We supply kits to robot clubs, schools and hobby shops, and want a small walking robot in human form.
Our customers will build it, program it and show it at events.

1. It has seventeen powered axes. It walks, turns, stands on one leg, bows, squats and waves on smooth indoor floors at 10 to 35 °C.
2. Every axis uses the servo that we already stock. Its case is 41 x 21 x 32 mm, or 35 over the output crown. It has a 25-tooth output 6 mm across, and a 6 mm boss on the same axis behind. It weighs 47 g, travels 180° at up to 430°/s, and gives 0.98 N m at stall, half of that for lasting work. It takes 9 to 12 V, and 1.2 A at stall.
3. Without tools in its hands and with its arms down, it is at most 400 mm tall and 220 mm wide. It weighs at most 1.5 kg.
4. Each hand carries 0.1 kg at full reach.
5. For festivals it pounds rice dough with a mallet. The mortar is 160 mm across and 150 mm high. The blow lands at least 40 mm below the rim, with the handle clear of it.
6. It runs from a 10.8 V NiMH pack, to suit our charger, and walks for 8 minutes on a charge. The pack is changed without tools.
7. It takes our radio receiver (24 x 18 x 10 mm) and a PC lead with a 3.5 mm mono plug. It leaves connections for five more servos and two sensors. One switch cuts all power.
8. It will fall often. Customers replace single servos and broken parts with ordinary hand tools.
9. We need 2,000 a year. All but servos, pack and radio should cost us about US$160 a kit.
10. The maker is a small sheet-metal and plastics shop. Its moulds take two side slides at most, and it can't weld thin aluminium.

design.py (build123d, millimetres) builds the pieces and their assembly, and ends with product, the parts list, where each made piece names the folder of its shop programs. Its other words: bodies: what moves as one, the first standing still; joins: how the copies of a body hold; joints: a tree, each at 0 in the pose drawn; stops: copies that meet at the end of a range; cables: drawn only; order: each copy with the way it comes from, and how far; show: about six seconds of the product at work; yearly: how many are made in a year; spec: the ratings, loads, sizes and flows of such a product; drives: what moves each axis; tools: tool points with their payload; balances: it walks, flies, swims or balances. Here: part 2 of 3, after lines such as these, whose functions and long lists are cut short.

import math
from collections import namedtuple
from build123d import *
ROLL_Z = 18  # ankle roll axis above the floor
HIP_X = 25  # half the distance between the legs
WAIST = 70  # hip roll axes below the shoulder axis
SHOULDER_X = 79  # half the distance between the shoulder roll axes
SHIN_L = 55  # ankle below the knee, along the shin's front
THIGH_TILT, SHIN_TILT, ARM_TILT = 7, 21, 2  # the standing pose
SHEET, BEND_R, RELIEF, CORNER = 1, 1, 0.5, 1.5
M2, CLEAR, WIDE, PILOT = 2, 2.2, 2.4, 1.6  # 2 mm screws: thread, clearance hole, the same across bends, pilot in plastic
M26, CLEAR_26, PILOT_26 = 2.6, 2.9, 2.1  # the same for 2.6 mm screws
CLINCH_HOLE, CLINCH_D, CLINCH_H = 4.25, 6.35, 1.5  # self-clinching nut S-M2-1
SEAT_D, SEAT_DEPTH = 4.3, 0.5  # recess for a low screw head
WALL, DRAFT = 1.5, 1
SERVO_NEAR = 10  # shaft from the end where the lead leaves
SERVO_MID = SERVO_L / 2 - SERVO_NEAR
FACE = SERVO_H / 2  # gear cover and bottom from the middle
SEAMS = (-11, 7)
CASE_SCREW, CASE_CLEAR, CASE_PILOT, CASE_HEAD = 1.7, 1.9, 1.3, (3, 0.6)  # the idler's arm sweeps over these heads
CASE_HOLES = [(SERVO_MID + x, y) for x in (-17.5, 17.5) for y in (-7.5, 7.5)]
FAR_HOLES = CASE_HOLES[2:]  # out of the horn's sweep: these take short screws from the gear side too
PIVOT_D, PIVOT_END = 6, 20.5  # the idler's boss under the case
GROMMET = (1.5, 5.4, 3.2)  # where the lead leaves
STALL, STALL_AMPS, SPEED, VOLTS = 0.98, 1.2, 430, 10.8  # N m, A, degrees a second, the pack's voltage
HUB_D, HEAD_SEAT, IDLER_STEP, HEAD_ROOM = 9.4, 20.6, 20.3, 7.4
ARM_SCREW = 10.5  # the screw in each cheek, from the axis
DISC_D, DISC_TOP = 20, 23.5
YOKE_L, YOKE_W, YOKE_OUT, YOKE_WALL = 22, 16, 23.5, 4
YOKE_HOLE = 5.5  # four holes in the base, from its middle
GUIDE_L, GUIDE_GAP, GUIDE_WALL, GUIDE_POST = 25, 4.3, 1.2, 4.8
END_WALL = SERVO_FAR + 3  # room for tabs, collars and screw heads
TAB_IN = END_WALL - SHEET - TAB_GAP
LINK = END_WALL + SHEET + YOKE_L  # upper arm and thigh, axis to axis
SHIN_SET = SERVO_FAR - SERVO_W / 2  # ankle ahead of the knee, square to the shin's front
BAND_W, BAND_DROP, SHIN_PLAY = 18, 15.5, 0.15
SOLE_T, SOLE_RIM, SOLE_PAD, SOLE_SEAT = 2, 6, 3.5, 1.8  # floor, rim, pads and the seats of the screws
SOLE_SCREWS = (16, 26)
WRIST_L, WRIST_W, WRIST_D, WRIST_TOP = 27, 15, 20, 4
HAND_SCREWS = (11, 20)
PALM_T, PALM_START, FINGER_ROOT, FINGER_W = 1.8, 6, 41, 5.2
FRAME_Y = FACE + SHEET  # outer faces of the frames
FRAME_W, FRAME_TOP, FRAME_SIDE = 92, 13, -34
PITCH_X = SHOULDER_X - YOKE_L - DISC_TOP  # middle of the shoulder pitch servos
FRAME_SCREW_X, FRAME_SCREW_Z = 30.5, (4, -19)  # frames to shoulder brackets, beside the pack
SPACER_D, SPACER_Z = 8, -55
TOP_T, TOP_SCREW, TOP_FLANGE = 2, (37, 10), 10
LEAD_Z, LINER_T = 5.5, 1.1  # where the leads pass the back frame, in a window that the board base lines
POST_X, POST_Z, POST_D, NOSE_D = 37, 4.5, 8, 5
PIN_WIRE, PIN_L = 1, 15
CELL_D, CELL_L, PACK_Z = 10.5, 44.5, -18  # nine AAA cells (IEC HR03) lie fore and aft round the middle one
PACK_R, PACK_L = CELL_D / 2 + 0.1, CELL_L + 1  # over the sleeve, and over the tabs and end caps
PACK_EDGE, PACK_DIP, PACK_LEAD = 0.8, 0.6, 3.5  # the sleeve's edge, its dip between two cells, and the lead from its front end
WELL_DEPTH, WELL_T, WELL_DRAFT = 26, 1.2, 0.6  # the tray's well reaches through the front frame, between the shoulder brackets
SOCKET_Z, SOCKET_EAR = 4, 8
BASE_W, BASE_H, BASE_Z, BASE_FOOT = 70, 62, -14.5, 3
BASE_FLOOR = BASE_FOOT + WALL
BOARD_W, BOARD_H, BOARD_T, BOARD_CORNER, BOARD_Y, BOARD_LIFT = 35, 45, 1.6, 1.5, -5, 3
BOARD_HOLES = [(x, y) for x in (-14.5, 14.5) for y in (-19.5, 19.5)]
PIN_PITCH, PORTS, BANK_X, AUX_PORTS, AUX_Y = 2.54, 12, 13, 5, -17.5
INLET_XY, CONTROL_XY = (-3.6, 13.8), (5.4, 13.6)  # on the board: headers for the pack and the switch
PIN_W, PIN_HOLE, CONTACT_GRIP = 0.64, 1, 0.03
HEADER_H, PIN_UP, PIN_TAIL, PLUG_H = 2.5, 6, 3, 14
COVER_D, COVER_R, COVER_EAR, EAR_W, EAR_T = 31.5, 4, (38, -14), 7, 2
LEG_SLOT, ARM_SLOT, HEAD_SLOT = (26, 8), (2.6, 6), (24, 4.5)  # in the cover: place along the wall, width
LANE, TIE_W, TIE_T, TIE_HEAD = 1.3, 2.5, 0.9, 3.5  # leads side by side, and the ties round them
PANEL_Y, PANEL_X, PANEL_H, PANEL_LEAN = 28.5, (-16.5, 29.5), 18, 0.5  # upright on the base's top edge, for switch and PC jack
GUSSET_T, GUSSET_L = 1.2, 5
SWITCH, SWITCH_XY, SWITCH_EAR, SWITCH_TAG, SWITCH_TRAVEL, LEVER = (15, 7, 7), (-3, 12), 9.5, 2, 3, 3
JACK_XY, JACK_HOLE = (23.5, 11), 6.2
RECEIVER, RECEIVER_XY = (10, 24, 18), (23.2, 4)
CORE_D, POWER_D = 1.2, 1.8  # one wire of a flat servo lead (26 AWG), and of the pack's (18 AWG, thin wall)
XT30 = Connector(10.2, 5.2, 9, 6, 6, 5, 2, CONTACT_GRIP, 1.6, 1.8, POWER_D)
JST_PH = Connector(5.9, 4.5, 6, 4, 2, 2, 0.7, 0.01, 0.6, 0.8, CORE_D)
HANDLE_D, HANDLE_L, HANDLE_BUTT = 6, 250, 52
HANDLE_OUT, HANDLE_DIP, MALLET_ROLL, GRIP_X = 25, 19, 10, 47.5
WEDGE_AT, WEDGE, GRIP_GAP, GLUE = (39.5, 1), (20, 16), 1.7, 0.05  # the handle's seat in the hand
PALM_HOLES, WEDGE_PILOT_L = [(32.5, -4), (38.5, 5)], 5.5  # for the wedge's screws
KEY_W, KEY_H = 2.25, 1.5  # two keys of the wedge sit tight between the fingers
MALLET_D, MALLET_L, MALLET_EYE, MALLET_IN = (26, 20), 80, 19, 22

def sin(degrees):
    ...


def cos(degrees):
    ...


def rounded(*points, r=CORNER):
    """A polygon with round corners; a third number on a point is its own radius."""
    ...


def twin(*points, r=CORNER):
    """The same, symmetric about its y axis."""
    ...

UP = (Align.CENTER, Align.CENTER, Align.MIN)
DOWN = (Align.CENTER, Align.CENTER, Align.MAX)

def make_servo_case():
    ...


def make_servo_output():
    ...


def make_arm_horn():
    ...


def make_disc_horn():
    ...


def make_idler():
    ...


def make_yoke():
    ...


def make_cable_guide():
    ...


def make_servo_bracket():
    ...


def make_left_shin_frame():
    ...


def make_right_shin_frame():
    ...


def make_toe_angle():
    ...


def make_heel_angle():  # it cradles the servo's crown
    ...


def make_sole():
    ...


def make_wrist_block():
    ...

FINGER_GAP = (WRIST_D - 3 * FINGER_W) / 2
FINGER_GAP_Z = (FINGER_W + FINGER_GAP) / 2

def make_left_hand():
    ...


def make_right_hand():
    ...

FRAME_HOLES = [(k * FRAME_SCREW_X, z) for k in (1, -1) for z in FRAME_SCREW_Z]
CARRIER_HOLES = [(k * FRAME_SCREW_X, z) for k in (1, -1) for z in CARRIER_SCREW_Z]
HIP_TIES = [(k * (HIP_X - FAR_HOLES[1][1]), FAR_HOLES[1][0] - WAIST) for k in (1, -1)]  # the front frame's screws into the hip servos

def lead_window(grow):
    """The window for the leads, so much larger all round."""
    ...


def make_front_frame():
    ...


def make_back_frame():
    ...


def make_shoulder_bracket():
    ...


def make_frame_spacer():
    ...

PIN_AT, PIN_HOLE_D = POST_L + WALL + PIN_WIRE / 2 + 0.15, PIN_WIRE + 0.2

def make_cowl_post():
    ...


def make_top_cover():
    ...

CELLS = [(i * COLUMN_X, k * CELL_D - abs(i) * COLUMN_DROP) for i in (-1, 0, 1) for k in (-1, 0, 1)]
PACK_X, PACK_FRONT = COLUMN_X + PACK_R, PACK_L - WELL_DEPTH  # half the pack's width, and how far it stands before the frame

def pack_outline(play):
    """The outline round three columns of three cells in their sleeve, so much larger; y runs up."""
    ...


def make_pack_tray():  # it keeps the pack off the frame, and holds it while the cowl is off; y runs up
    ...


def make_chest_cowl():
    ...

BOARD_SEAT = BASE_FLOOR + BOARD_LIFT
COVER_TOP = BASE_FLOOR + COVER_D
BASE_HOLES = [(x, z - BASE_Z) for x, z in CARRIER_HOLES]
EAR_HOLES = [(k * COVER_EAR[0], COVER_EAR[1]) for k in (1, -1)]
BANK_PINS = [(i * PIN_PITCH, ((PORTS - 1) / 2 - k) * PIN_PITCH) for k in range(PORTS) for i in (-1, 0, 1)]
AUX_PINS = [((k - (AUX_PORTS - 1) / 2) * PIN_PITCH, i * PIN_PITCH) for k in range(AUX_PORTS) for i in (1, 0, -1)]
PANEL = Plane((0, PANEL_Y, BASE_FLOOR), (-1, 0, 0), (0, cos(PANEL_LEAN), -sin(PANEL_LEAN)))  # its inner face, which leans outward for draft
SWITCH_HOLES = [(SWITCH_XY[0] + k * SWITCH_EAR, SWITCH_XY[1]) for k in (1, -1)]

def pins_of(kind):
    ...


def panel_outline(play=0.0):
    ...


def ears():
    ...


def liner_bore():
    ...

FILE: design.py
def make_board_base():
    with BuildPart() as base:
        with BuildSketch(Plane.XY.offset(BASE_FOOT)):
            RectangleRounded(BASE_W, BASE_H, COVER_R)
            add(ears())
        extrude(amount=WALL)
        extrude(Pos(0, -BASE_Z, -SHEET) * lead_window(LINER_T), SHEET + BASE_FOOT, taper=-DRAFT)  # a liner keeps the leads off the frame's cut edge
        add(liner_bore(), mode=Mode.SUBTRACT)
        with Locations(*BASE_HOLES, *EAR_HOLES):  # feet lift it over the frame's screw heads
            Cone(2.5, 2.6, BASE_FOOT, align=UP)
        with Locations(*[(x, y + BOARD_Y, BASE_FLOOR) for x, y in BOARD_HOLES]):
            Cone(2.3, 2.2, BOARD_LIFT, align=UP)
            Hole(PILOT / 2)
        with Locations((0, WALL + 0.75 - BASE_H / 2, BASE_FLOOR)):  # a lip and the panel locate the cover
            Box(24, 1.1, 1.5, align=UP)
        extrude(PANEL * panel_outline(), WALL)
        with BuildSketch(Plane.XY.offset(BASE_FLOOR)):  # gussets; one also keeps the jack from turning
            with Locations(*[(-x, PANEL_Y + 0.5) for x in (PANEL_X[0] + GUSSET_T / 2 + 0.3, PANEL_X[1] - GUSSET_T / 2 - 0.3)]):
                Rectangle(GUSSET_T, GUSSET_L, align=(Align.CENTER, Align.MAX))
        extrude(amount=PANEL_H - 2, taper=PANEL_LEAN)
        with BuildSketch(PANEL):
            with Locations(SWITCH_XY):
                RectangleRounded(LEVER + SWITCH_TRAVEL + 1, LEVER + 1, 0.6)
            with Locations(*SWITCH_HOLES):
                Circle(CLEAR / 2)
            with Locations(JACK_XY):
                Circle(JACK_HOLE / 2)
        extrude(amount=WALL, mode=Mode.SUBTRACT)
        with Locations(*BASE_HOLES):
            Hole(WIDE / 2)
        with Locations(*EAR_HOLES):
            Hole(PILOT / 2)
    return base.part


def cover_body(inset):
    with BuildPart(mode=Mode.PRIVATE) as body:
        with BuildSketch(Plane.XY.offset(BASE_FLOOR)):
            RectangleRounded(BASE_W - 2 * inset, BASE_H - 2 * inset, COVER_R - inset)
        extrude(amount=COVER_D - inset, taper=DRAFT)
        fillet(body.faces().sort_by(Axis.Z)[-1].edges(), 2.5 - inset)
    return body.part


def cover_slots():
    """A notch round the base's panel, and ways for the leads: legs below, arms at the sides, head above."""
    with BuildPart(mode=Mode.PRIVATE) as slots:
        extrude(Plane((0, PANEL_Y - 1, BASE_FLOOR), (-1, 0, 0), (0, 1, 0)) * panel_outline(0.2), 5)
        for x, y, width, turn in [(HEAD_SLOT[0], BASE_H / 2, HEAD_SLOT[1], 0)] + [
                row for k in (1, -1) for row in ((k * LEG_SLOT[0], -BASE_H / 2, LEG_SLOT[1], 0), (k * BASE_W / 2, *ARM_SLOT, 90))]:
            slot = twin((width / 2 + 1, BASE_FLOOR, 0), (width / 2 - 0.5, COVER_TOP - 2.5, 1.5))
            extrude(Pos(x, y) * Rot(0, 0, turn) * (Plane.XZ * slot), 3, both=True)
    return slots.part


def make_board_cover():
    with BuildPart() as cover:
        add(cover_body(0))
        extrude(Pos(0, 0, BASE_FLOOR) * ears(), EAR_T)
        add([cover_body(WALL), cover_slots()], mode=Mode.SUBTRACT)
        with BuildSketch(Plane.XY.offset(COVER_TOP)):
            with Locations((0, BOARD_Y)):
                with GridLocations(0, 5, 1, 5):  # vents
                    SlotOverall(24, 2)
        extrude(amount=-WALL, mode=Mode.SUBTRACT)
        with Locations(*EAR_HOLES):
            Hole(CLEAR / 2)
    return cover.part


def make_controller():
    with BuildPart() as board:
        with BuildSketch():
            RectangleRounded(BOARD_W, BOARD_H, BOARD_CORNER)
            with Locations(*BOARD_HOLES):
                Circle(CLEAR / 2, mode=Mode.SUBTRACT)
            with Locations(*[(x + k * BANK_X, y) for k in (1, -1) for x, y in BANK_PINS], *[(x, y + AUX_Y) for x, y in AUX_PINS]):
                Circle(PIN_HOLE / 2, mode=Mode.SUBTRACT)
            for kind, at in ((XT30, INLET_XY), (JST_PH, CONTROL_XY)):
                with Locations(at):
                    with Locations(*pins_of(kind)):
                        Circle(kind.hole / 2, mode=Mode.SUBTRACT)
        extrude(amount=BOARD_T)
    return board.part


# ---------------------------------------------------------------- bought electrics


def pin_strip(ways):
    """One row of a bank of ports: all their signal, plus or minus pins."""
    with BuildPart() as strip:
        Box(PIN_PITCH - 0.14, ways * PIN_PITCH, HEADER_H, align=UP)
        with GridLocations(0, PIN_PITCH, 1, ways):
            with Locations((0, 0, -PIN_TAIL)):
                Box(PIN_W, PIN_W, PIN_TAIL + HEADER_H + PIN_UP, align=UP)
    return strip.part


def make_servo_plug():
    with BuildPart() as plug:
        Box(3 * PIN_PITCH, PIN_PITCH - 0.14, PLUG_H, align=UP)
        chamfer(plug.edges().filter_by(Axis.Z).group_by(Axis.Y)[0], 0.5)  # bevelled corners key it
        with GridLocations(PIN_PITCH, 0, 3, 1):  # each way grips a square pin, and its wire comes in from behind
            Box(PIN_W - CONTACT_GRIP, PIN_W - CONTACT_GRIP, PIN_UP, align=UP, mode=Mode.SUBTRACT)
            with Locations((0, 0, PLUG_H)):
                Hole(CORE_D / 2 + 0.15, PLUG_H - PIN_UP + 1)
    return plug.part


def keyed(kind, inset=0.0):
    """A connector's outline. Its bevelled end lets the plug in one way only."""
    x, y, bevel = kind.length / 2 - inset, kind.width / 2 - inset, kind.width / 5 - inset / 2
    return rounded((x, -y), (x, y), (bevel - x, y), (-x, y - bevel), (-x, bevel - y), (bevel - x, -y), r=0.4)


def header(kind):
    """The shroud, standing on z = 0."""
    with BuildPart() as shroud:
        extrude(keyed(kind), kind.height)
        extrude(Pos(0, 0, kind.height) * keyed(kind, 0.5), -kind.depth, mode=Mode.SUBTRACT)
        with Locations(*pins_of(kind)):
            Hole((kind.pin - kind.tight) / 2)
    return shroud.part


def header_pin(kind):
    with BuildPart() as pin:
        Cylinder(kind.pin / 2, kind.height - 0.5, align=UP)
        Cylinder(kind.tail / 2, PIN_TAIL, align=DOWN)
    return pin.part


def wire_plug(kind):
    """Its shoulder lies on z = 0, and its nose goes into the shroud."""
    with BuildPart() as plug:
        extrude(keyed(kind), kind.grip)
        extrude(keyed(kind, 0.55), 0.2 - kind.depth)
        with Locations(*[(x, y, kind.grip) for x, y in pins_of(kind)]):
            CounterBoreHole((kind.pin - kind.tight) / 2, kind.wire / 2 + 0.15, kind.grip + 1.5)
    return plug.part


def make_pack():
    with BuildPart() as pack:
        with BuildSketch():  # the sleeve dips between the cells; the PTC strap lies under the middle column
            add(pack_outline(-PACK_DIP))
            with Locations(*CELLS):
                Circle(PACK_R)
        extrude(amount=PACK_L)
        chamfer(pack.faces().filter_by(Plane.XY).edges(), PACK_EDGE)
    return pack.part


def make_pack_socket():
    with BuildPart() as socket:
        with BuildSketch(Plane.XY.offset(XT30.height - SHEET)):  # ears behind the frame
            SlotOverall(2 * SOCKET_EAR + 5, XT30.width + 1)
            add(keyed(XT30, 0.2), mode=Mode.SUBTRACT)
            with GridLocations(2 * SOCKET_EAR, 0, 2, 1):
                Circle(M2 / 2, mode=Mode.SUBTRACT)
        extrude(amount=-3)
        add(header(XT30))
    return socket.part


def make_switch_body():
    with BuildPart() as body:
        Box(*SWITCH, align=DOWN)
        with BuildSketch():
            RectangleRounded(2 * SWITCH_EAR + 4.5, SWITCH[1], 1.5)
            with GridLocations(2 * SWITCH_EAR, 0, 2, 1):
                Circle(M2 / 2, mode=Mode.SUBTRACT)
        extrude(amount=-M2)
        Box(LEVER + SWITCH_TRAVEL, LEVER + 0.1, 3, align=DOWN, mode=Mode.SUBTRACT)
        with Locations(*[(k * SWITCH_TAG, 0, -SWITCH[2]) for k in (1, -1)]):
            Box(0.5, 1.8, 2.5, align=DOWN)
    return body.part


def make_switch_lever():
    with BuildPart() as lever:
        with Locations((0, 0, -3)):
            Box(LEVER, LEVER, 7.5, align=UP)
        chamfer(lever.faces().sort_by(Axis.Z)[-1].edges(), 0.4)
    return lever.part


# Panel socket for the PC cable's 3.5 mm mono plug
JACK_SOCKET_WIDE = 9  # body width along x
JACK_SOCKET_HIGH = 10.5  # body height along y
JACK_SOCKET_DEEP = 10  # body depth behind the panel, without terminals
JACK_SOCKET_OFF = -0.75  # the body's middle from the plug's axis, along y
JACK_SOCKET_NECK = 6  # major diameter of the neck's thread
JACK_SOCKET_LEN = 4.5  # neck length
JACK_SOCKET_BORE = 3.6  # bore for the plug
JACK_SOCKET_REACH = 14  # depth that the plug enters, from the neck's end
JACK_SOCKET_PANEL = 1.5
JACK_SOCKET_NUT = 8  # nut, across flats
JACK_SOCKET_NUT_T = 1.8  # nut thickness
JACK_SOCKET_TAGS = [[0, 3.6], [0, -5.4]]  # terminals, as [x, y] from the plug's axis
JACK_SOCKET_TAG = [1.2, 0.3, 3.5]  # terminal: width, thickness, length


def make_jack_socket_body():
    with BuildPart() as body:
        with Locations((0, JACK_SOCKET_OFF, -JACK_SOCKET_DEEP / 2)):
            Box(JACK_SOCKET_WIDE, JACK_SOCKET_HIGH, JACK_SOCKET_DEEP)
        chamfer(body.edges().filter_by(Axis.Z), 0.06 * JACK_SOCKET_WIDE)
        Cylinder(JACK_SOCKET_BORE / 2, JACK_SOCKET_REACH - JACK_SOCKET_LEN, align=(Align.CENTER, Align.CENTER, Align.MAX), mode=Mode.SUBTRACT)
    return body.part


def make_jack_socket_neck():
    with BuildPart() as neck:
        Cylinder(JACK_SOCKET_NECK / 2, JACK_SOCKET_LEN, align=(Align.CENTER, Align.CENTER, Align.MIN))
        chamfer(neck.edges().group_by(Axis.Z)[-1], 0.4)
        Cylinder(JACK_SOCKET_BORE / 2, 3 * JACK_SOCKET_LEN, mode=Mode.SUBTRACT)
        chamfer(neck.edges().group_by(Axis.Z)[-1].sort_by(SortBy.RADIUS)[0], 0.3)  # leads the plug in
    return neck.part


def make_jack_socket_tags():
    wide, thick, long = JACK_SOCKET_TAG
    with BuildPart() as tags:
        for x, y in JACK_SOCKET_TAGS:
            with Locations((x, y, -JACK_SOCKET_DEEP - long / 2)):
                Box(wide, thick, long)
            with Locations(Location((x, y, -JACK_SOCKET_DEEP - 0.65 * long), (90, 0, 0))):
                Cylinder(0.28 * wide, 2, mode=Mode.SUBTRACT)  # wire eye
    return tags.part


def make_jack_socket_nut():
    with BuildPart() as nut:
        with BuildSketch(Plane.XY.offset(JACK_SOCKET_PANEL)):
            RegularPolygon(JACK_SOCKET_NUT / 2, 6, major_radius=False, rotation=30)
            Circle(JACK_SOCKET_NECK / 2 + 0.02, mode=Mode.SUBTRACT)
        extrude(amount=JACK_SOCKET_NUT_T)
    return nut.part


def make_receiver():
    with BuildPart() as receiver:
        Box(*RECEIVER, align=UP)
        fillet(receiver.edges().filter_by(Axis.X), 1.5)
    return receiver.part


# ---------------------------------------------------------------- bought fasteners


def make_body_pin():
    grip, loop, turn = (NOSE_D + PIN_WIRE) / 2, 2.2, 1.4
    y = 2.6
    x = math.sqrt((grip + turn) ** 2 - y ** 2)
    back = -x - math.sqrt((turn + loop) ** 2 - (y - loop) ** 2)
    f, g, tip = loop / (loop + turn), grip / (grip + turn), PIN_L + back - loop
    with BuildPart() as pin:
        with BuildLine() as wire:
            Line((tip, 0), (back, 0))
            eye = TangentArc((back, 0), (back - f * (x + back), loop + f * (y - loop)), tangent=(-1, 0))
            dip = TangentArc(eye @ 1, (-g * x, g * y), tangent=eye % 1)
            hump = TangentArc(dip @ 1, (g * x, g * y), tangent=dip % 1)
            TangentArc(hump @ 1, (x + 0.6 * turn, y - 0.8 * turn), tangent=hump % 1)
        with BuildSketch(Plane.YZ.offset(tip)):
            Circle(PIN_WIRE / 2)
        sweep(path=wire.line)
    return pin.part


def make_clinch_nut():  # its knurled ring swages into the sheet
    with BuildPart() as nut:
        Cylinder(CLINCH_D / 2, CLINCH_H, align=DOWN)
        Cylinder(CLINCH_HOLE / 2 + 0.02, SHEET - 0.03, align=UP)
        Hole(M2 / 2)
    return nut.part


def cable_tie(width):
    """Drawn tight round flat leads that stand side by side."""
    with BuildPart() as tie:
        with BuildSketch():
            RectangleRounded(width + 2 * TIE_T, 3 * CORE_D + 2 * TIE_T, TIE_T + 0.4)
            with Locations((width / 2 + TIE_T / 2, 0)):
                RectangleRounded(TIE_HEAD + TIE_T / 2, TIE_HEAD + 1, 0.5, align=(Align.MIN, Align.CENTER))
            RectangleRounded(width, 3 * CORE_D, 0.4, mode=Mode.SUBTRACT)
        extrude(amount=TIE_W / 2, both=True)
    return tie.part


def screw(d, length, head, height, point):
    """A cross-recessed screw; its origin lies under the head."""
    tip = 0.1 * d if point > d / 2 else d / 2 - point
    with BuildPart() as part:
        with BuildSketch(Plane.XZ):
            Polygon((0, -length), (tip, -length), (d / 2, point - length), (d / 2, 0), (head / 2, 0), (head / 2, height / 2), (head / 3, height), (0, height), align=None)
        revolve()
        with Locations(*[Location((0, 0, height), (0, 0, turn)) for turn in (0, 90)]):
            Box(d, d / 4, 0.6 * height, align=DOWN, mode=Mode.SUBTRACT)
    return part.part


def tapping(d, length):
    return screw(d, length, 1.9 * d, 0.83 * d, 0.8 * d)


def pan(length):
    return screw(M2, length, 4, 1.6, 0.24)


def low_head(length):
    return screw(M2, length, 4, 0.9, 0.3)


# ---------------------------------------------------------------- the mallet

# It lies in the frame of the right hand: the handle passes under the thumb, glued to a wedge that is keyed between the fingers and screwed to the palm.
HANDLE_WAY = Vector(sin(HANDLE_DIP), cos(HANDLE_DIP) * sin(HANDLE_OUT), -cos(HANDLE_DIP) * cos(HANDLE_OUT))
GRIP = Vector(GRIP_X, WRIST_W / 2, -WRIST_D / 2) - Vector(0, cos(HANDLE_OUT), sin(HANDLE_OUT)) * (HANDLE_D / 2 + GRIP_GAP)
HANDLE = Plane(GRIP - HANDLE_WAY * HANDLE_BUTT, HANDLE_WAY, HANDLE_WAY * HANDLE_WAY.X - Vector(1, 0, 0)).location
MALLET_HEAD = HANDLE * Pos(HANDLE_L - MALLET_IN, 0, 0) * Rot(MALLET_ROLL, 0, 0)
WEDGE_SEAT = Plane((WEDGE_AT[0], WRIST_W / 2, WEDGE_AT[1]), (1, 0, 0), (0, -1, 0))
WEDGE_SCREWS = [(x - WEDGE_AT[0], z - WEDGE_AT[1]) for x, z in PALM_HOLES]
WEDGE_KEYS = [(FINGER_ROOT + FINGER_GAP / 2 + 0.1 - WEDGE_AT[0], k * FINGER_GAP_Z - WEDGE_AT[1]) for k in (1, -1)]  # the middles of their round ends
MALLET_BREAK = 1


def wedge_slope():
    """The wedge's top: x runs along the handle's axis, and y is level."""
    way = Vector(HANDLE_WAY.X, HANDLE_WAY.Z, -HANDLE_WAY.Y)
    return Plane(WEDGE_SEAT.to_local_coords(GRIP), way, Vector(0, 0, 1) - way * way.Z)


def make_mallet_wedge():
    with BuildPart() as wedge:
        Box(*WEDGE, WRIST_D, align=UP)
        split(bisect_by=wedge_slope(), keep=Keep.BOTTOM)
        with Locations(wedge_slope()):
            Cylinder(HANDLE_D / 2 + GLUE, 3 * WRIST_D, rotation=(0, 90, 0), mode=Mode.SUBTRACT)
        with BuildSketch():
            with Locations(*[(x - KEY_W / 2, y) for x, y in WEDGE_KEYS]):
                SlotOverall(WEDGE[0], KEY_W, align=(Align.MIN, Align.CENTER))
            Rectangle(*WEDGE, mode=Mode.INTERSECT)
        extrude(amount=-KEY_H)
        with Locations(*[Location(at, (180, 0, 0)) for at in WEDGE_SCREWS]):
            Hole(PILOT / 2, WEDGE_PILOT_L)
    return wedge.part


def make_mallet_handle():
    with BuildPart() as handle:
        with BuildSketch(Plane.YZ):
            Circle(HANDLE_D / 2)
        extrude(amount=HANDLE_L)
    return handle.part


def make_mallet_head():
    with BuildPart() as head:
        with Locations((0, 0, MALLET_EYE)):
            Cone(MALLET_D[1] / 2, MALLET_D[0] / 2, MALLET_L, align=DOWN)
        chamfer(head.edges().filter_by(GeomType.CIRCLE), MALLET_BREAK)
        with Locations(Plane.YZ):
            Hole(HANDLE_D / 2 + GLUE)
    return head.part


# ---------------------------------------------------------------- where the pieces go, and in which order

PLACES, BODIES, SERVOS = {}, {"trunk": []}, {}
GROUPS, JOINS, JOINTS, DRIVES = [], [], [], []
X, Y, Z = Vector(1, 0, 0), Vector(0, 1, 0), Vector(0, 0, 1)
OVER = Rot(180, 0, 0)


def frame(origin, x, z):
    return Location(Plane(origin, x, z))


def point(at, *local):
    return (at * Pos(*local)).position


def way(at, local):
    return point(at, *local) - at.position


def put(piece, body, *places):
    """Places copies of a piece on a body, and returns their names."""
    known = PLACES.setdefault(piece, [])
    names = [f"{piece}-{len(known) + k + 1}" for k in range(len(places))]
    known.extend(places)
    BODIES.setdefault(body, []).extend(names)
    return names


def step(names, at, side, travel=15):
    """A step of the assembly: the copies come from this side of the frame at."""
    return {"put": names, "from": list(way(at, side)), "travel": travel}


def screws(piece, body, at, heads, side, travel=15):
    """Screws whose heads bear at these points, driven from this side."""
    return step(put(piece, body, *[at * Location(Plane(p, z_dir=side)) for p in heads]), at, side, travel)


def group(name, *steps):
    GROUPS.append({"group": name, "steps": list(steps)})
    return ["@" + name]


class Servo:
    """A servo whose case lies on one body and whose output turns another."""

    def __init__(self, at, body, horn_at, horn_body):
        self.at, self.body, self.horn_at, self.horn_body = at, body, horn_at, horn_body
        self.unit = put("Servo case", body, at) + put("Servo output", horn_body, horn_at)

    def case_screws(self, piece="Case screw", seat=FRAME_Y):
        return screws(piece, self.body, self.at, [(x, y, -seat) for x, y in CASE_HOLES], -Z, 40)

    def both_sides(self):
        """In the shin frame: shorter case screws leave room for two more through the inner plate."""
        return [self.case_screws("Short case screw"), screws("Plate screw", self.body, self.at, [(x, y, FRAME_Y + SHIN_PLAY) for x, y in FAR_HOLES], Z, 8)]

    def horn(self, piece="Arm horn"):
        horn = put(piece, self.horn_body, self.horn_at)
        JOINS.append([*horn, self.unit[1], "press"])
        return [step(horn, self.at, Z), screws("Centre screw", self.horn_body, self.horn_at, [(0, 0, HEAD_SEAT)], Z)]

    def horn_and_idler(self):
        return self.horn() + [step(put("Idler", self.horn_body, self.horn_at * OVER), self.at, -Z),
                              screws("Centre screw", self.body, self.at, [(0, 0, -PIVOT_END)], -Z)]

    def cheek_screws(self, guide=False):
        """Once the yoke has slid over horn and idler. A guide goes on over the leads that it holds.

        On the idler's side the screw carries no torque. It ends inside the idler, 1.4 clear of the case screws' heads."""
        at, body, seat = self.horn_at, self.horn_body, YOKE_OUT - SEAT_DEPTH
        steps = [screws("Cheek screw", body, at, [(-ARM_SCREW, 0, seat)], Z, 8)]
        if guide:
            return steps + [step(put("Cable guide", body, at * OVER * Pos(0, 0, YOKE_OUT)), at, -Z, 8),
                            screws("Guide screw", body, at, [(-ARM_SCREW, 0, -YOKE_OUT - GUIDE_GAP - GUIDE_WALL)], -Z)]
        return steps + [screws("Idler screw", body, at, [(-ARM_SCREW, 0, -seat)], -Z, 8)]

    def axis(self, name, parent, direction, low, high, **more):
        child, by = (self.horn_body, self.unit) if parent == self.body else (self.body, self.unit[::-1])
        JOINTS.append({"name": name, "type": "hinge", "on": parent, "moves": child, "at": list(self.at.position), "axis": list(direction), "range": [low, high], **more})
        SERVOS[name] = self
        DRIVES.append({"joint": name, "by": by, "rated": STALL / 2, "peak": STALL, "speed": SPEED})


def base_screws(piece, body, yoke):
    return screws(piece, body, yoke, [(YOKE_WALL - YOKE_L, 0, k * YOKE_HOLE) for k in (1, -1)], X, 12)


def limb(servo, wrist=None):
    """A servo in its bracket, with the next yoke, or a wrist block, on the bracket's end."""
    at, body = servo.at, servo.body
    steps = [{"put": put("Servo bracket", body, at)}]
    if wrist:
        steps += [step(put("Wrist block", body, wrist), at, X)]
    else:
        steps += [step(put("Yoke", body, at * Pos(LINK, 0, 0)), at, X), base_screws("Bracket screw", body, at * Pos(LINK, 0, 0))]
    return steps + [screws("Tab screw", body, at, [(TAB_IN, k * YOKE_HOLE, 0) for k in (1, -1)], -X, 10),
                    step(servo.unit, at, Z, 40), servo.case_screws(), *servo.horn_and_idler()]


def cross(name, first, second):
    """Two yokes, base to base and square to each other."""
    return group(name, {"put": put("Yoke", name, first)}, step(put("Yoke", name, second), second, X),
                 base_screws("Long tapping screw", name, first), base_screws("Long tapping screw", name, second))


THIGH_WAY = Vector(0, -sin(THIGH_TILT), -cos(THIGH_TILT))
SHIN_FRONT, SHIN_UP = Vector(0, -cos(SHIN_TILT), -sin(SHIN_TILT)), Vector(0, -sin(SHIN_TILT), cos(SHIN_TILT))
SHIN = SHIN_FRONT * SHIN_SET - SHIN_UP * SHIN_L  # knee to ankle
SHOULDER_HEIGHT = ROLL_Z + 4 * YOKE_L - SHIN.Z - LINK * THIGH_WAY.Z + WAIST
KNEE_BENT = round(THIGH_TILT + math.degrees(math.atan2(SHIN.Y, -SHIN.Z)))  # in the standing pose
TRUNK = Pos(0, 0, SHOULDER_HEIGHT)
BACKPACK = TRUNK * frame((0, FRAME_Y, BASE_Z), -X, Y)
BOARD = BACKPACK * Pos(0, BOARD_Y, BOARD_SEAT)
BOARD_TOP = BOARD * Pos(0, 0, BOARD_T)
SIDES, OTHER = {"left": 1, "right": -1}, {"left": "right", "right": "left"}


def leg(side, s):
    """Builds a leg from the sole up. Returns its group."""
    hip, thigh, shin, ankle, foot = (f"{side} {link}" for link in ("hip", "thigh", "shin", "ankle", "foot"))
    hip_at = point(TRUNK, s * HIP_X, 0, -WAIST)
    pitch_at = hip_at - Z * 2 * YOKE_L
    knee_at = pitch_at + THIGH_WAY * LINK
    ankle_at = knee_at + SHIN
    roll_at = ankle_at - Z * 2 * YOKE_L
    inward = X * -s
    hip_roll = Servo(frame(hip_at, Z, -Y), "trunk", frame(hip_at, Z, -Y), hip)
    hip_pitch = Servo(frame(pitch_at, THIGH_WAY, inward), thigh, frame(pitch_at, -Z, inward), hip)
    knee = Servo(frame(knee_at, SHIN_FRONT, inward), shin, frame(knee_at, THIGH_WAY, inward), thigh)
    ankle_pitch = Servo(frame(ankle_at, SHIN_UP, inward), shin, frame(ankle_at, Z, inward), ankle)
    ankle_roll = Servo(frame(roll_at, X * s, Y), foot, frame(roll_at, -Z, Y), ankle)
    room = {f"{side} shoulder roll": 120, f"{OTHER[side]} hip roll": 10}  # the arm and the other leg make way
    hip_roll.axis(f"{side} hip roll", "trunk", Y * -s, -10, 80, after=room)  # positive: outward
    hip_pitch.axis(f"{side} hip pitch", hip, -X, -45 - THIGH_TILT, 90 - THIGH_TILT)  # forward
    knee.axis(f"{side} knee", thigh, X, -KNEE_BENT, 130 - KNEE_BENT)  # bending
    ankle_pitch.axis(f"{side} ankle pitch", shin, -X, -60, 60)  # toes up
    ankle_roll.axis(f"{side} ankle roll", ankle, Y * -s, -30, 30)  # outer edge up

    sole = Pos(roll_at.X + s * SERVO_MID, roll_at.Y, 0)
    pads = [(i * SOLE_SCREWS[0], k * SOLE_SCREWS[1], SOLE_SEAT) for i in (1, -1) for k in (1, -1)]
    foot_group = group(
        foot, {"put": put("Toe angle", foot, sole)}, step(ankle_roll.unit, sole, Y, 20), ankle_roll.case_screws(),
        step(put("Heel angle", foot, sole * Rot(0, 0, 180)), sole, Y), step(put("Sole", foot, sole), sole, -Z),
        screws("Frame screw", foot, sole, pads, -Z), *ankle_roll.horn_and_idler())
    shin_group = group(
        shin, {"put": put(f"{side.title()} shin frame", shin, knee.at)}, step(knee.unit, knee.at, -X, 50), *knee.both_sides(),
        step(ankle_pitch.unit, ankle_pitch.at, -X, 50), *ankle_pitch.both_sides(), *knee.horn_and_idler(), *ankle_pitch.horn_and_idler())
    thigh_group = group(thigh, *limb(hip_pitch))
    hip_cross, ankle_cross = cross(hip, hip_roll.horn_at, hip_pitch.horn_at), cross(ankle, ankle_pitch.horn_at, ankle_roll.horn_at)
    return group(
        f"{side} leg", {"put": foot_group},
        step(ankle_cross, ankle_roll.horn_at, -X, 30), *ankle_roll.cheek_screws(),
        step(shin_group, ankle_pitch.horn_at, X, 30), *ankle_pitch.cheek_screws(guide=True),
        step(thigh_group, knee.horn_at, -X, 30), *knee.cheek_screws(guide=True),
        step(hip_cross, hip_pitch.horn_at, -X, 30), *hip_pitch.cheek_screws(guide=True))


def arm(side, s):
    """Builds an arm and its shoulder. Returns the arm's group, the shoulder's, and the hand's frame and name."""
    shoulder, upper, fore = f"{side} shoulder", f"{side} upper arm", f"{side} forearm"
    down = Vector(s * sin(ARM_TILT), 0, -cos(ARM_TILT))
    pitch_at, roll_at = TRUNK * frame((s * PITCH_X, 0, 0), -Z, X * s), point(TRUNK, s * SHOULDER_X, 0, 0)
    elbow_at = frame(roll_at + down * LINK, down, -Y)
    pitch = Servo(pitch_at, "trunk", pitch_at, shoulder)
    roll = Servo(frame(roll_at, down, -Y), upper, frame(roll_at, X * s, -Y), shoulder)
    elbow = Servo(elbow_at, fore, elbow_at, upper)
    ahead = {f"{side} shoulder pitch": 90}  # an arm swings inward before the chest
    pitch.axis(f"{side} shoulder pitch", "trunk", -X, -45, 135)  # positive: forward
    roll.axis(f"{side} shoulder roll", shoulder, Y * -s, -10 - ARM_TILT, 170 - ARM_TILT, after=ahead)  # outward
    elbow.axis(f"{side} elbow", upper, Y * s, -90, 90, after={f"{side} shoulder roll": 60})  # inward

    wrist = frame(point(elbow_at, END_WALL + SHEET, 0, 0), down, Y * -s)
    hand = put(f"{side.title()} hand", fore, wrist)
    upper_group = group(upper, *limb(roll))
    fore_group = group(fore, *limb(elbow, wrist), step(hand, wrist, Y, 20),
                       screws("Short tapping screw", fore, wrist, [(x, WRIST_W / 2 + PALM_T, 0) for x in HAND_SCREWS], Y))
    whole = group(f"{side} arm", {"put": upper_group}, step(fore_group, elbow_at, X, 30), *elbow.cheek_screws(guide=True))
    mount = group(shoulder, {"put": put("Shoulder bracket", "trunk", pitch_at)}, step(pitch.unit, pitch_at, Z, 25), pitch.case_screws(), *pitch.horn("Disc horn"))
    return whole, mount, wrist, hand[0]


LEGS = {side: leg(side, s) for side, s in SIDES.items()}
ARMS = {side: arm(side, s) for side, s in SIDES.items()}
HIPS = [SERVOS[f"{side} hip roll"] for side in SIDES]

NECK = TRUNK * frame((0, 0, FRAME_TOP + TOP_T + DISC_TOP), -Y, -Z)
HEAD = Servo(NECK, "head", NECK, "trunk")
HEAD.axis("head yaw", "trunk", Z, -90, 90)
head_group = group(
    "head", {"put": HEAD.unit}, HEAD.case_screws("Short case screw", FACE), *HEAD.horn("Disc horn"),
    step(put("Top cover", "trunk", TRUNK), TRUNK, -Z),
    screws("Short tapping screw", "trunk", TRUNK, [(k * YOKE_HOLE, 0, FRAME_TOP) for k in (1, -1)], -Z))


def clinch_nuts(owner, side):
    nuts = put("Clinch nut", "trunk", *[TRUNK * Pos(k * TOP_SCREW[0], side * TOP_SCREW[1], FRAME_TOP - SHEET) for k in (1, -1)])
    JOINS.extend([nut, owner, "press"] for nut in nuts)
    return step(nuts, TRUNK, -Z, 5)


def connector(name, pin, kind, at):
    """A header with its two pins."""
    body, *pins = put(name, "trunk", at) + put(pin, "trunk", *[at * Pos(*p) for p in pins_of(kind)])
    JOINS.extend([each, body, "press"] for each in pins)
    return [body, *pins]


POSTS = [TRUNK * frame((s * POST_X, -FRAME_Y, POST_Z), X * -s, -Y) for s in SIDES.values()]
SOCKET_AT = TRUNK * frame((0, XT30.height - FRAME_Y, SOCKET_Z), X, -Y)
front_group = group(
    "front", {"put": put("Front frame", "trunk", TRUNK)}, clinch_nuts("Front frame-1", -1), step(put("Cowl post", "trunk", *POSTS), TRUNK, -Y),
    screws("Post screw", "trunk", TRUNK, [(s * POST_X, -FACE, POST_Z) for s in SIDES.values()], Y),
    step(connector("Pack socket", "Socket pin", XT30, SOCKET_AT), TRUNK, Y),
    screws("Frame screw", "trunk", TRUNK, [(k * SOCKET_EAR, -FRAME_Y, SOCKET_Z) for k in (1, -1)], -Y))

BANKS = {side: BOARD_TOP * Pos(-s * BANK_X, 0) for side, s in SIDES.items()}
AUX = BOARD_TOP * Pos(0, AUX_Y)
INLET, CONTROL = BOARD_TOP * Pos(*INLET_XY) * Rot(0, 0, 180), BOARD_TOP * Pos(*CONTROL_XY)  # from the pack, to the switch
controller = put("Controller", "trunk", BOARD)
ROWS = [Pos(k * PIN_PITCH, 0) for k in (-1, 0, 1)]
strips = {side: put("Port strip", "trunk", *[at * row for row in ROWS]) for side, at in BANKS.items()}
strips["sensors"] = put("Sensor strip", "trunk", *[AUX * Rot(0, 0, 90) * row for row in ROWS])
headers = [connector("Power header", "Power pin", XT30, INLET), connector("Switch header", "Switch pin", JST_PH, CONTROL)]
board_group = group("controller", {"put": controller}, *(step([row], BOARD, Z) for rows in strips.values() for row in rows), *(step(each, BOARD, Z) for each in headers))
JOINS += [[name, controller[0], "solder"] for names in (*strips.values(), *(each[1:] for each in headers)) for name in names]

PORT_OF = {"shoulder pitch": 0, "head yaw": 1, "shoulder roll": 2, "elbow": 3, "hip roll": 7, "hip pitch": 8, "knee": 9, "ankle pitch": 10, "ankle roll": 11}
PORTS_USED = [(side, joint) for side in SIDES for joint in PORT_OF if (side, joint) != ("left", "head yaw")]


def port_at(side, joint):
    return BANKS[side] * Pos(0, BANK_PINS[3 * PORT_OF[joint]][1], HEADER_H)


PC_PLUG, RADIO_PLUG = (AUX * Pos(AUX_PINS[3 * port][0], 0, HEADER_H) * Rot(0, 0, 90) for port in (3, 4))
INLET_PLUG, SWITCH_PLUG = INLET * Pos(0, 0, XT30.height), CONTROL * Pos(0, 0, JST_PH.height)
plugs = put("Servo plug", "trunk", *[port_at(*port) for port in PORTS_USED], PC_PLUG, RADIO_PLUG) + put("Power plug", "trunk", INLET_PLUG) + put("Switch plug", "trunk", SWITCH_PLUG)
seats = [strips[side] for side, _ in PORTS_USED] + [strips["sensors"]] * 2 + headers
JOINS += [[plug, seat[1], "press"] for plug, seat in zip(plugs, seats)]  # every contact is sprung and grips its pin

# Switch and PC jack face up from the base's panel, behind the neck: no fall lands on them, and the cover comes off with no lead on it.
PANEL_AT = BACKPACK * PANEL.location
SWITCH_AT, JACK_AT = PANEL_AT * Pos(*SWITCH_XY), PANEL_AT * Pos(*JACK_XY)
switch = put("Switch body", "trunk", SWITCH_AT) + put("Switch lever", "switch lever", SWITCH_AT * Pos(-SWITCH_TRAVEL / 2, 0))
jack = put("Jack body", "trunk", JACK_AT) + put("Jack neck", "trunk", JACK_AT) + put("Jack tags", "trunk", JACK_AT)
JOINTS.append({"name": "power", "type": "slide", "on": "trunk", "moves": "switch lever", "at": list(SWITCH_AT.position), "axis": list(X),
               "range": [0, SWITCH_TRAVEL], "holds_by": switch})
base_group = group(
    "base", {"put": put("Board base", "trunk", BACKPACK)}, step(switch, PANEL_AT, -Z, 10),
    screws("Frame screw", "trunk", PANEL_AT, [(x, y, WALL) for x, y in SWITCH_HOLES], Z),
    step(jack, PANEL_AT, -Z, 10), step(put("Jack nut", "trunk", JACK_AT), PANEL_AT, Z))

HARNESS_Z = BOARD_SEAT + BOARD_T + HEADER_H + PLUG_H + 5  # where the leads turn over, under the cover
TIE_X, TIE_Y = BASE_W / 2 - WALL - TIE_W, BASE_H / 2 - WALL - TIE_W  # a tie just inside each slot is too wide to pass it, and takes any pull
ties = put("Leg tie", "trunk", *[BACKPACK * frame((k * LEG_SLOT[0], -TIE_Y, HARNESS_Z), X * -k, Y) for k in (1, -1)])
ties += put("Arm tie", "trunk", *[BACKPACK * frame((k * TIE_X, ARM_SLOT[0], HARNESS_Z), Y, X) for k in (1, -1)])
ties += put("Head tie", "trunk", BACKPACK * frame((HEAD_SLOT[0], TIE_Y, HARNESS_Z), X, Y))

WRIST = ARMS["right"][2]
mallet_group = group(
    "mallet", {"put": put("Mallet handle", "right forearm", WRIST * HANDLE)},
    step(put("Mallet head", "right forearm", WRIST * MALLET_HEAD), WRIST, HANDLE_WAY, 50),
    step(put("Mallet wedge", "right forearm", WRIST * WEDGE_SEAT.location), WRIST, Y, 30))
JOINS += [[name, "Mallet handle-1", "glue"] for name in ("Mallet head-1", "Mallet wedge-1")]

RECEIVER_AT = BACKPACK * Pos(*RECEIVER_XY, BASE_FLOOR)
TRAY_AT, PACK_PLUG = TRUNK * frame((0, -FRAME_Y, PACK_Z), X, -Y), SOCKET_AT * Pos(0, 0, XT30.height)
ORDER = [
    {"put": put("Back frame", "trunk", TRUNK * Rot(0, 0, 180))}, clinch_nuts("Back frame-1", 1),
    *(each for servo in HIPS for each in (step(servo.unit, TRUNK, -Y, 20), servo.case_screws("Short case screw"))),
    step(put("Frame spacer", "trunk", TRUNK * frame((0, FACE, SPACER_Z), X, -Y)), TRUNK, -Y, 40),
    screws("Spacer screw", "trunk", TRUNK, [(0, FRAME_Y, SPACER_Z)], Y),
    *(each for side, s in SIDES.items() for each in (
        step(ARMS[side][1], TRUNK, -Y, 40), screws("Frame screw", "trunk", TRUNK, [(s * FRAME_SCREW_X, FRAME_Y, z) for z in FRAME_SCREW_Z], Y))),
    step(base_group, TRUNK, Y),
    screws("Base screw", "trunk", BACKPACK, [(x, y, BASE_FLOOR) for x, y in BASE_HOLES], Z),
    step(front_group, TRUNK, -Y, 30),  # the plug of its lead goes ahead, through the window
    screws("Frame screw", "trunk", TRUNK, [(x, -FRAME_Y, z) for x, z in FRAME_HOLES], -Y),
    screws("Spacer screw", "trunk", TRUNK, [(0, -FRAME_Y, SPACER_Z)], -Y),
    screws("Plate screw", "trunk", TRUNK, [(x, -FRAME_Y, z) for x, z in HIP_TIES], -Y),
    step(put("Pack tray", "trunk", TRAY_AT), TRUNK, -Y, 35),  # the lead's loop lies against the back frame, behind the well
    screws("Bracket screw", "trunk", TRUNK, [(x, -FRAME_Y - WALL, z) for x, z in CARRIER_HOLES], -Y),
    *(each for servo in HIPS for each in servo.horn_and_idler()),
    step(head_group, TRUNK, Z),
    screws("Top screw", "trunk", TRUNK, [(i * TOP_SCREW[0], k * TOP_SCREW[1], FRAME_TOP + TOP_T) for i in (1, -1) for k in (1, -1)], Z),
]
for side, s in SIDES.items():
    hip, roll = SERVOS[f"{side} hip roll"], SERVOS[f"{side} shoulder roll"]
    ORDER += [step(LEGS[side], TRUNK, -Z, 30), *hip.cheek_screws(),
              step(put("Yoke", roll.horn_body, roll.horn_at), roll.horn_at, X), base_screws("Long tapping screw", roll.horn_body, roll.horn_at),
              step(ARMS[side][0], roll.horn_at, X, 30), *roll.cheek_screws()]
ORDER += [
    step(board_group, BOARD, Z), screws("Short tapping screw", "trunk", BOARD_TOP, [(x, y, 0) for x, y in BOARD_HOLES], Z),
    step(put("Receiver", "trunk", RECEIVER_AT), BOARD, Z), *(step([plug], BOARD, Z) for plug in plugs),
    {"put": ties, "in_place": "tied"}, step(put("Board cover", "trunk", BACKPACK), BOARD, Z, 40),
    screws("Short tapping screw", "trunk", BACKPACK, [(x, y, BASE_FLOOR + EAR_T) for x, y in EAR_HOLES], Z),
    step(put("Pack", "trunk", TRAY_AT * Pos(0, 0, -WELL_DEPTH)), TRUNK, -Y, 55), step(put("Pack plug", "trunk", PACK_PLUG), TRUNK, -Y),
    step(put("Chest cowl", "trunk", TRUNK), TRUNK, -Y, 35),
    *(step(put("Body pin", "trunk", at * Pos(0, 0, PIN_AT) * (OVER if s > 0 else Pos())), at, -X) for at, s in zip(POSTS, SIDES.values())),
    {"put": mallet_group, "path": [list(way(WRIST, move)) for move in (Y * -17.5, Z * -20, HANDLE_WAY * 70)]},
    screws("Short tapping screw", "right forearm", WRIST * WEDGE_SEAT.location, [(x, y, -PALM_T) for x, y in WEDGE_SCREWS], -Z),
]
JOINS += [["Receiver-1", "Board base-1", "glue"]]  # on double-sided tape, with its wire aerial coiled under the cover
JOINS += [["Pack plug-1", "Socket pin-1", "press"]]  # both sprung contacts grip, and it pulls off by hand
JOINS += [["Pack-1", "Pack tray-1", "snap"], *([f"Body pin-{k}", f"Cowl post-{k}", "clamp"] for k in (1, 2))]


# ---------------------------------------------------------------- leads

# Each free span is longer than its joints draw it out at the ends of their ranges.
# A lead runs through stations (link, frame, place, heading, across). Its wires lie side by side along "across".
# Routes are laid for the left side, and mirrored for the right.
SERVO_WIRES = [("white plastic", -1), ("red plastic", 0), ("black plastic", 1)]  # signal, plus, minus
PACK_WIRES, SWITCH_WIRES = [("black plastic", -1), ("red plastic", 1)], [("black plastic", -1), ("yellow plastic", 1)]
PC_WIRES = SERVO_WIRES[::2]  # one wire carries the data both ways
PLUG_Y = point(BOARD_TOP, 0, 0, HEADER_H + PLUG_H).Y
HARNESS_Y = FRAME_Y + HARNESS_Z
SPREAD = PIN_PITCH / CORE_D


def lead(stations, side="left", wires=SERVO_WIRES, d=CORE_D):
    """The wires of one flat lead. The plug at its end sets their order, and it has no half twist between two stations."""
    s, laid = SIDES[side], []
    for link, at, place, heading, across in reversed(stations):
        heading, across = way(at, heading).normalized(), way(at, across) * d
        across = (across - heading * across.dot(heading)).normalized() * across.length
        if laid:
            next_heading, next_across = laid[0][2:]
            halfway = heading + next_heading
            if (next_across - halfway * (next_across.dot(heading) / halfway.dot(heading))).dot(across) < 0:
                across = -across
        laid.insert(0, (link if link in BODIES else f"{side} {link}", point(at, *place), heading, across))
    return [{"d": d, "finish": finish, "through": [[link, *([s * v.X, v.Y, v.Z] for v in (spot + across * k, heading))] for link, spot, heading, across in laid]}
            for finish, k in wires]


def grommet(link, name):
    return [(link, SERVOS[name].at, (-SERVO_NEAR - GROMMET[0], 0, SEAMS[0]), -X, Y)]


def port_z(joint):
    return port_at("left", joint).position.Z - SHOULDER_HEIGHT


def to_pins(plug, height, across):
    """Through a plug, to the pins of its header."""
    return [("trunk", plug, (0, 0, z), -Z, across) for z in (height, PIN_UP)]


def into_port(joint):
    """The last bend, from the outside into a plug."""
    return [("trunk", TRUNK, (BANK_X + 7, HARNESS_Y, port_z(joint)), -X, -Y), *to_pins(port_at("left", joint), PLUG_H, X * -SPREAD)]


def under_guide(link, name, layer, lane, ends):
    """Along a yoke's cheek, under its guide, from one end to the other."""
    at, z = SERVOS[name].horn_at, -YOKE_OUT - 0.7 - layer * CORE_D
    return [(link, at, (x, lane * 4.65, z), X * (ends[1] - ends[0]), Y) for x in ends]


TIP, ROOT = YOKE_W / 2, YOKE_W / 2 - GUIDE_L  # ends of a guide
HIP_AT, KNEE_AT, ANKLE_AT, FOOT_AT = (Pos(SERVOS[f"left {joint}"].at.position) for joint in ("hip pitch", "knee", "ankle pitch", "ankle roll"))
ELBOW_AT = Pos(SERVOS["left elbow"].at.position)


def up_the_back(joint):
    """From behind the hip, through the cover's lower slot."""
    lane = PORTS - 1 - PORT_OF[joint]
    x = LEG_SLOT[0] + (lane - 2) * LANE
    return [("trunk", TRUNK, (x - 2, 47 - 3.7 * lane, -72), (0, 0.5, 1), Y), ("trunk", TRUNK, (x, HARNESS_Y, BASE_Z - BASE_H / 2), Z, Y),
            ("trunk", TRUNK, (x, HARNESS_Y, port_z(joint) - 4.6 - LANE * lane), Z, Y), *into_port(joint)]


def up_the_thigh(joint, layer):
    return [*under_guide("thigh", "left knee", layer, -1, (TIP, ROOT)), ("thigh", KNEE_AT, (27.5, 28 + 1.4 * layer, 34), (0, 0.1, 1), X),
            *under_guide("hip", "left hip pitch", layer, -1, (TIP, ROOT)),
            ("hip", HIP_AT, (21.5 + 1.4 * layer, 16 + layer, 28), (-0.6, 1, 0.4), Z), *up_the_back(joint)]


def leg_routes():
    return [
        [*grommet("trunk", "left hip roll"), ("trunk", TRUNK, (HIP_X - 6, 11, -WAIST - 16.4), -X, Y), ("trunk", TRUNK, (11, 20, -WAIST - 14), (0, 1, 0.3), Z), *up_the_back("hip roll")],
        [*grommet("thigh", "left hip pitch"), ("thigh", HIP_AT, (11, 8, 16.3), Y, X), ("hip", HIP_AT, (11, 38, 18), (-0.3, 0.5, 1), X), *up_the_back("hip pitch")],
        [*grommet("shin", "left knee"), ("shin", KNEE_AT, (13, 17, -2), (0.3, 0, -1), X), ("shin", KNEE_AT, (23, 13, -18), (1, -0.8, -0.2), Y), *up_the_thigh("knee", 0)],
        [*grommet("shin", "left ankle pitch"), ("shin", ANKLE_AT, (12, 11, -14), (0.3, 1, 0), X), ("shin", ANKLE_AT, (28, 21, -7), (1, 0, 0.9), Y),
         ("shin", ANKLE_AT, (35, 12, 9), (0, -0.6, 1), X), ("shin", ANKLE_AT, (28.5, 4, 32), (-0.2, -0.1, 1), X), *up_the_thigh("ankle pitch", 1)],
        [*grommet("foot", "left ankle roll"), ("foot", FOOT_AT, (-17.5, -4, 1), (0, 1, 0.3), Z), ("foot", FOOT_AT, (-16, 17, 10), (0.3, 1, 0.4), Z),
         ("ankle", FOOT_AT, (0, 29, 16), X, Z), ("ankle", FOOT_AT, (21, 15, 17), (0.5, -1, 0.1), Z), *under_guide("ankle", "left ankle pitch", 1, 1, (ROOT, TIP)),
         ("shin", ANKLE_AT, (32, 20, 19), (0.1, 1, 0.2), X), ("shin", ANKLE_AT, (33, 33, 30), Z, X), ("shin", ANKLE_AT, (32, 20, 40), (-0.1, -1, 0.1), X), *up_the_thigh("ankle roll", 2)],
    ]


def arm_routes(sag, back):
    def side_slot(joint):
        return [("trunk", TRUNK, (BASE_W / 2, HARNESS_Y, port_z(joint)), -X, Y), *into_port(joint)]

    return [
        [*grommet("trunk", "left shoulder pitch"), ("trunk", TRUNK, (18, 0, 15.8), -X, Y), ("trunk", TRUNK, (13.5, 1, 11.5), (0, 0.4, -1), Y),
         ("trunk", TRUNK, (BANK_X, 12, LEAD_Z), Y, X), ("trunk", TRUNK, (BANK_X, PLUG_Y, LEAD_Z), Y, X),
         ("trunk", TRUNK, (BANK_X, HARNESS_Y + 0.5, 0), -Z, X), *to_pins(port_at("left", "shoulder pitch"), PLUG_H, X * -SPREAD)],
        [*grommet("upper arm", "left shoulder roll"), ("upper arm", TRUNK, (74, 19, 18), (-0.5, 1, 0), Y), ("shoulder", TRUNK, (69, 50, 5), (-0.2, 0.5, -1), Y),
         ("trunk", TRUNK, (54, 52, -14), (-1, -0.1, -0.1), Y), *side_slot("shoulder roll")],
        [*grommet("forearm", "left elbow"), ("forearm", ELBOW_AT, (6, 11, 16.4), X, Y), ("forearm", ELBOW_AT, (15.5, 14, 4), (0, 0.3, -1), Y),
         ("forearm", ELBOW_AT, (12, 20, -15), (-0.5, 0.8, -0.5), X), *under_guide("upper arm", "left elbow", 1, 1, (TIP, ROOT)),
         ("upper arm", ELBOW_AT, (-5, 27, 25), -X, Y), ("trunk", TRUNK, (58, 34, sag), (-0.6, 1, 0), Y), ("trunk", TRUNK, (47, back, -32), (0, 0.1, 1), X), *side_slot("elbow")],
    ]


HEAD_ROUTE = [  # mirrored onto the right bank
    *grommet("head", "head yaw"), ("head", TRUNK, (0, 22, 36), (0, 0.2, -1), X), ("trunk", TRUNK, (10, 23, 21), X, Y), ("trunk", TRUNK, (23, 30, 26), (0.2, 1, 1), X), ("trunk", TRUNK, (24, 40, 31), Y, X),
    ("trunk", TRUNK, (HEAD_SLOT[0], HARNESS_Y, BASE_Z + BASE_H / 2 - 2), -Z, Y), ("trunk", TRUNK, (HEAD_SLOT[0], HARNESS_Y, port_z("head yaw") + 4.5), -Z, Y), *into_port("head yaw")]
RECEIVER_ROUTE = [
    ("trunk", RECEIVER_AT, (0, -RECEIVER[1] / 2, RECEIVER[2] / 2), -Y, Z), ("trunk", RADIO_PLUG, (-0.5, -15, 7), (0, 1, 1), X),
    ("trunk", RADIO_PLUG, (0, -5.5, PLUG_H + 5), Y, X), *to_pins(RADIO_PLUG, PLUG_H, X * -SPREAD)]
TIP_TAG, SLEEVE_TAG = (y for _, y in JACK_SOCKET_TAGS)
JACK_APART = Y * ((TIP_TAG - SLEEVE_TAG) / 2 / CORE_D)
PC_ROUTE = [
    ("trunk", JACK_AT, (0, (TIP_TAG + SLEEVE_TAG) / 2, -JACK_SOCKET_DEEP - JACK_SOCKET_TAG[2]), -Z, JACK_APART), ("trunk", BACKPACK, (-JACK_XY[0], -10, 15), -Y, Z),
    ("trunk", PC_PLUG, (-0.5, 16, 7), (0, -1, 1), X), ("trunk", PC_PLUG, (0, 5.5, PLUG_H + 5), -Y, X), *to_pins(PC_PLUG, PLUG_H, X * -SPREAD)]
POWER_APART, SWITCH_APART, TURN_R = X * (XT30.pitch / 2 / POWER_D), X * (JST_PH.pitch / 2 / CORE_D), 5.6


def into_plug(plug, kind, across):
    return [("trunk", plug, (0, 0, z), -Z, across) for z in (kind.grip, -0.5)]


PACK_ROUTE = [("trunk", TRUNK, (0, PACK_LEAD - PACK_FRONT - FRAME_Y, PACK_Z + CELL_D + PACK_R - PACK_DIP), Z, POWER_APART), *into_plug(PACK_PLUG, XT30, POWER_APART)]
LOOP_Y, LOOP_Z, LOOP_R = 13, -15, 6  # the loop lies flat between the tray's well and the back frame
LEAD_X, PAIR = -INLET_XY[0], 0.7  # where the lead passes the back frame; half the spacing of its wires there, in diameters
SOCKET_ROUTE = [  # a loop inside the trunk lets the front frame stand 45 off
    ("trunk", SOCKET_AT, (0, 0, -PIN_TAIL), -Z, POWER_APART),
    *(("trunk", TRUNK, (LEAD_X - aside * LOOP_R, y, z), heading, Vector(across).normalized() * PAIR) for aside, y, z, heading, across in (
        (1.5, LOOP_Y - LOOP_R - 1, SOCKET_Z, (-0.5, 1, 0), X), (2, LOOP_Y, SOCKET_Z - LOOP_R - 1, -Z, (1, -0.4, 0)),
        (2, LOOP_Y, LOOP_Z, -Z, Y), (1, LOOP_Y, LOOP_Z - LOOP_R, X, Y), (0, LOOP_Y, LOOP_Z, Z, Y),
        (0, LOOP_Y, LEAD_Z - LOOP_R, Z, (1, -0.1, 0)), (0, LOOP_Y + LOOP_R, LEAD_Z, Y, X))),
    *(("trunk", INLET_PLUG, (0, -y, XT30.grip + rise), heading, POWER_APART) for y, rise, heading in ((2 * TURN_R, 0, Z), (TURN_R, TURN_R, Y))),
    *into_plug(INLET_PLUG, XT30, POWER_APART)]
SWITCH_ROUTE = [  # its arch lets the plug lift off
    ("trunk", SWITCH_AT, (0, 0.9, -SWITCH[2] - 2), (0, 1, -0.2), X * (SWITCH_TAG / CORE_D)),
    *(("trunk", SWITCH_PLUG, place, heading, SWITCH_APART) for place, heading in (((-1, 9, 10), Z), ((-0.5, 4.5, 14.5), -Y), ((0, 0, 10), -Z))),
    *into_plug(SWITCH_PLUG, JST_PH, SWITCH_APART)]

# Supply rails
#   pack: 10.8 V 800 mAh NiMH, 4 A walking; 17 stalled servos ask 20.4 A, of which the cells give about 13 A.
#     PTC strap in the pack (holds 6 A, opens from 12 A or when the cells are hot), XT30 plug and socket (15 A, 30 A in peaks), 18 AWG lead,
#     XT30 J1, 10 A fuse in a holder, 50 A transistor Q1, then the middle pin of all 24 ports. Plugs, lead, copper and Q1 bear more than the fuse.
#   logic: 5 V, 60 mA, from the controller's regulator: processor, memory, sensor ports and receiver
# Each servo holds its own motor driver and potentiometer, takes 1.2 A at stall, and has one three-wire lead to a port:
#   left bank J3 and right bank J4: 1 shoulder pitch, 3 shoulder roll, 4 elbow, 8 hip roll, 9 hip pitch, 10 knee, 11 ankle pitch, 12 ankle roll
#   right bank J4: 2 head
#   sensor header J5: 1 to 3 analogue inputs, 4 the PC jack, 5 the receiver
# The switch, on J2, is the only stop. It carries 1 mA for the gate of Q1, which cuts servos and logic when the switch opens or its lead breaks.
# There are no brakes or fans.
CABLES = [
    *(wire for side, bow in (("left", (-59, 66)), ("right", (-68, 50))) for route in leg_routes() + arm_routes(*bow) for wire in lead(route, side)),
    *lead(HEAD_ROUTE, "right"), *lead(RECEIVER_ROUTE), *lead(PC_ROUTE, wires=PC_WIRES), *lead(SWITCH_ROUTE, wires=SWITCH_WIRES),
    *(wire for route in (PACK_ROUTE, SOCKET_ROUTE) for wire in lead(route, wires=PACK_WIRES, d=POWER_D)),
]

if __name__ == "__main__":
    def copies(name, shape):
        return [place * shape for place in PLACES[name]]

    assembly = Compound(children=[
        *copies("Back frame", make_back_frame()),  # Back frame
        *copies("Front frame", make_front_frame()),  # Front frame
        *copies("Shoulder bracket", make_shoulder_bracket()),  # Shoulder bracket
        *copies("Frame spacer", make_frame_spacer()),  # Frame spacer
        *copies("Top cover", make_top_cover()),  # Top cover
        *copies("Chest cowl", make_chest_cowl()),  # Chest cowl
        *copies("Pack tray", make_pack_tray()),  # Pack tray
        *copies("Cowl post", make_cowl_post()),  # Cowl post
        *copies("Body pin", make_body_pin()),  # Body pin
        *copies("Servo case", make_servo_case()),  # Servo case
        *copies("Servo output", make_servo_output()),  # Servo output
        *copies("Arm horn", make_arm_horn()),  # Arm horn
        *copies("Disc horn", make_disc_horn()),  # Disc horn
        *copies("Idler", make_idler()),  # Idler
        *copies("Yoke", make_yoke()),  # Yoke
        *copies("Cable guide", make_cable_guide()),  # Cable guide
        *copies("Servo bracket", make_servo_bracket()),  # Servo bracket
        *copies("Left shin frame", make_left_shin_frame()),  # Left shin frame
        *copies("Right shin frame", make_right_shin_frame()),  # Right shin frame
        *copies("Toe angle", make_toe_angle()),  # Toe angle
        *copies("Heel angle", make_heel_angle()),  # Heel angle
        *copies("Sole", make_sole()),  # Sole
        *copies("Wrist block", make_wrist_block()),  # Wrist block
        *copies("Left hand", make_left_hand()),  # Left hand
        *copies("Right hand", make_right_hand()),  # Right hand
        *copies("Board base", make_board_base()),  # Board base
        *copies("Board cover", make_board_cover()),  # Board cover
        *copies("Controller", make_controller()),  # Controller
        *copies("Port strip", pin_strip(PORTS)),  # Port strip
        *copies("Sensor strip", pin_strip(AUX_PORTS)),  # Sensor strip
        *copies("Power header", header(XT30)),  # Power header
        *copies("Power pin", header_pin(XT30)),  # Power pin
        *copies("Switch header", header(JST_PH)),  # Switch header
        *copies("Switch pin", header_pin(JST_PH)),  # Switch pin
        *copies("Servo plug", make_servo_plug()),  # Servo plug
        *copies("Power plug", wire_plug(XT30)),  # Power plug
        *copies("Switch plug", wire_plug(JST_PH)),  # Switch plug
        *copies("Pack", make_pack()),  # Pack
        *copies("Pack plug", wire_plug(XT30)),  # Pack plug
        *copies("Pack socket", make_pack_socket()),  # Pack socket
        *copies("Socket pin", header_pin(XT30)),  # Socket pin
        *copies("Switch body", make_switch_body()),  # Switch body
        *copies("Switch lever", make_switch_lever()),  # Switch lever
        *copies("Jack body", make_jack_socket_body()),  # Jack body
        *copies("Jack neck", make_jack_socket_neck()),  # Jack neck
        *copies("Jack tags", make_jack_socket_tags()),  # Jack tags
        *copies("Jack nut", make_jack_socket_nut()),  # Jack nut
        *copies("Receiver", make_receiver()),  # Receiver
        *copies("Leg tie", cable_tie(4 * LANE + CORE_D)),  # Leg tie
        *copies("Arm tie", cable_tie(PIN_PITCH + CORE_D)),  # Arm tie
        *copies("Head tie", cable_tie(CORE_D)),  # Head tie
        *copies("Clinch nut", make_clinch_nut()),  # Clinch nut
        *copies("Case screw", screw(CASE_SCREW, 32, *CASE_HEAD, 0.3)),  # Case screw
        *copies("Short case screw", screw(CASE_SCREW, 28, *CASE_HEAD, 0.3)),  # Short case screw
        *copies("Plate screw", screw(CASE_SCREW, 5, *CASE_HEAD, 0.3)),  # Plate screw
        *copies("Centre screw", screw(M26, 6, 7, 1.3, 0.4)),  # Centre screw
        *copies("Cheek screw", low_head(5)),  # Cheek screw
        *copies("Idler screw", low_head(4)),  # Idler screw
        *copies("Tab screw", low_head(6)),  # Tab screw
        *copies("Guide screw", low_head(10)),  # Guide screw
        *copies("Short tapping screw", tapping(M2, 6)),  # Short tapping screw
        *copies("Long tapping screw", tapping(M2, 8)),  # Long tapping screw
        *copies("Post screw", tapping(M26, 6)),  # Post screw
        *copies("Spacer screw", tapping(M26, 8)),  # Spacer screw
        *copies("Frame screw", pan(4)),  # Frame screw
        *copies("Top screw", pan(4)),  # Top screw
        *copies("Bracket screw", pan(6)),  # Bracket screw
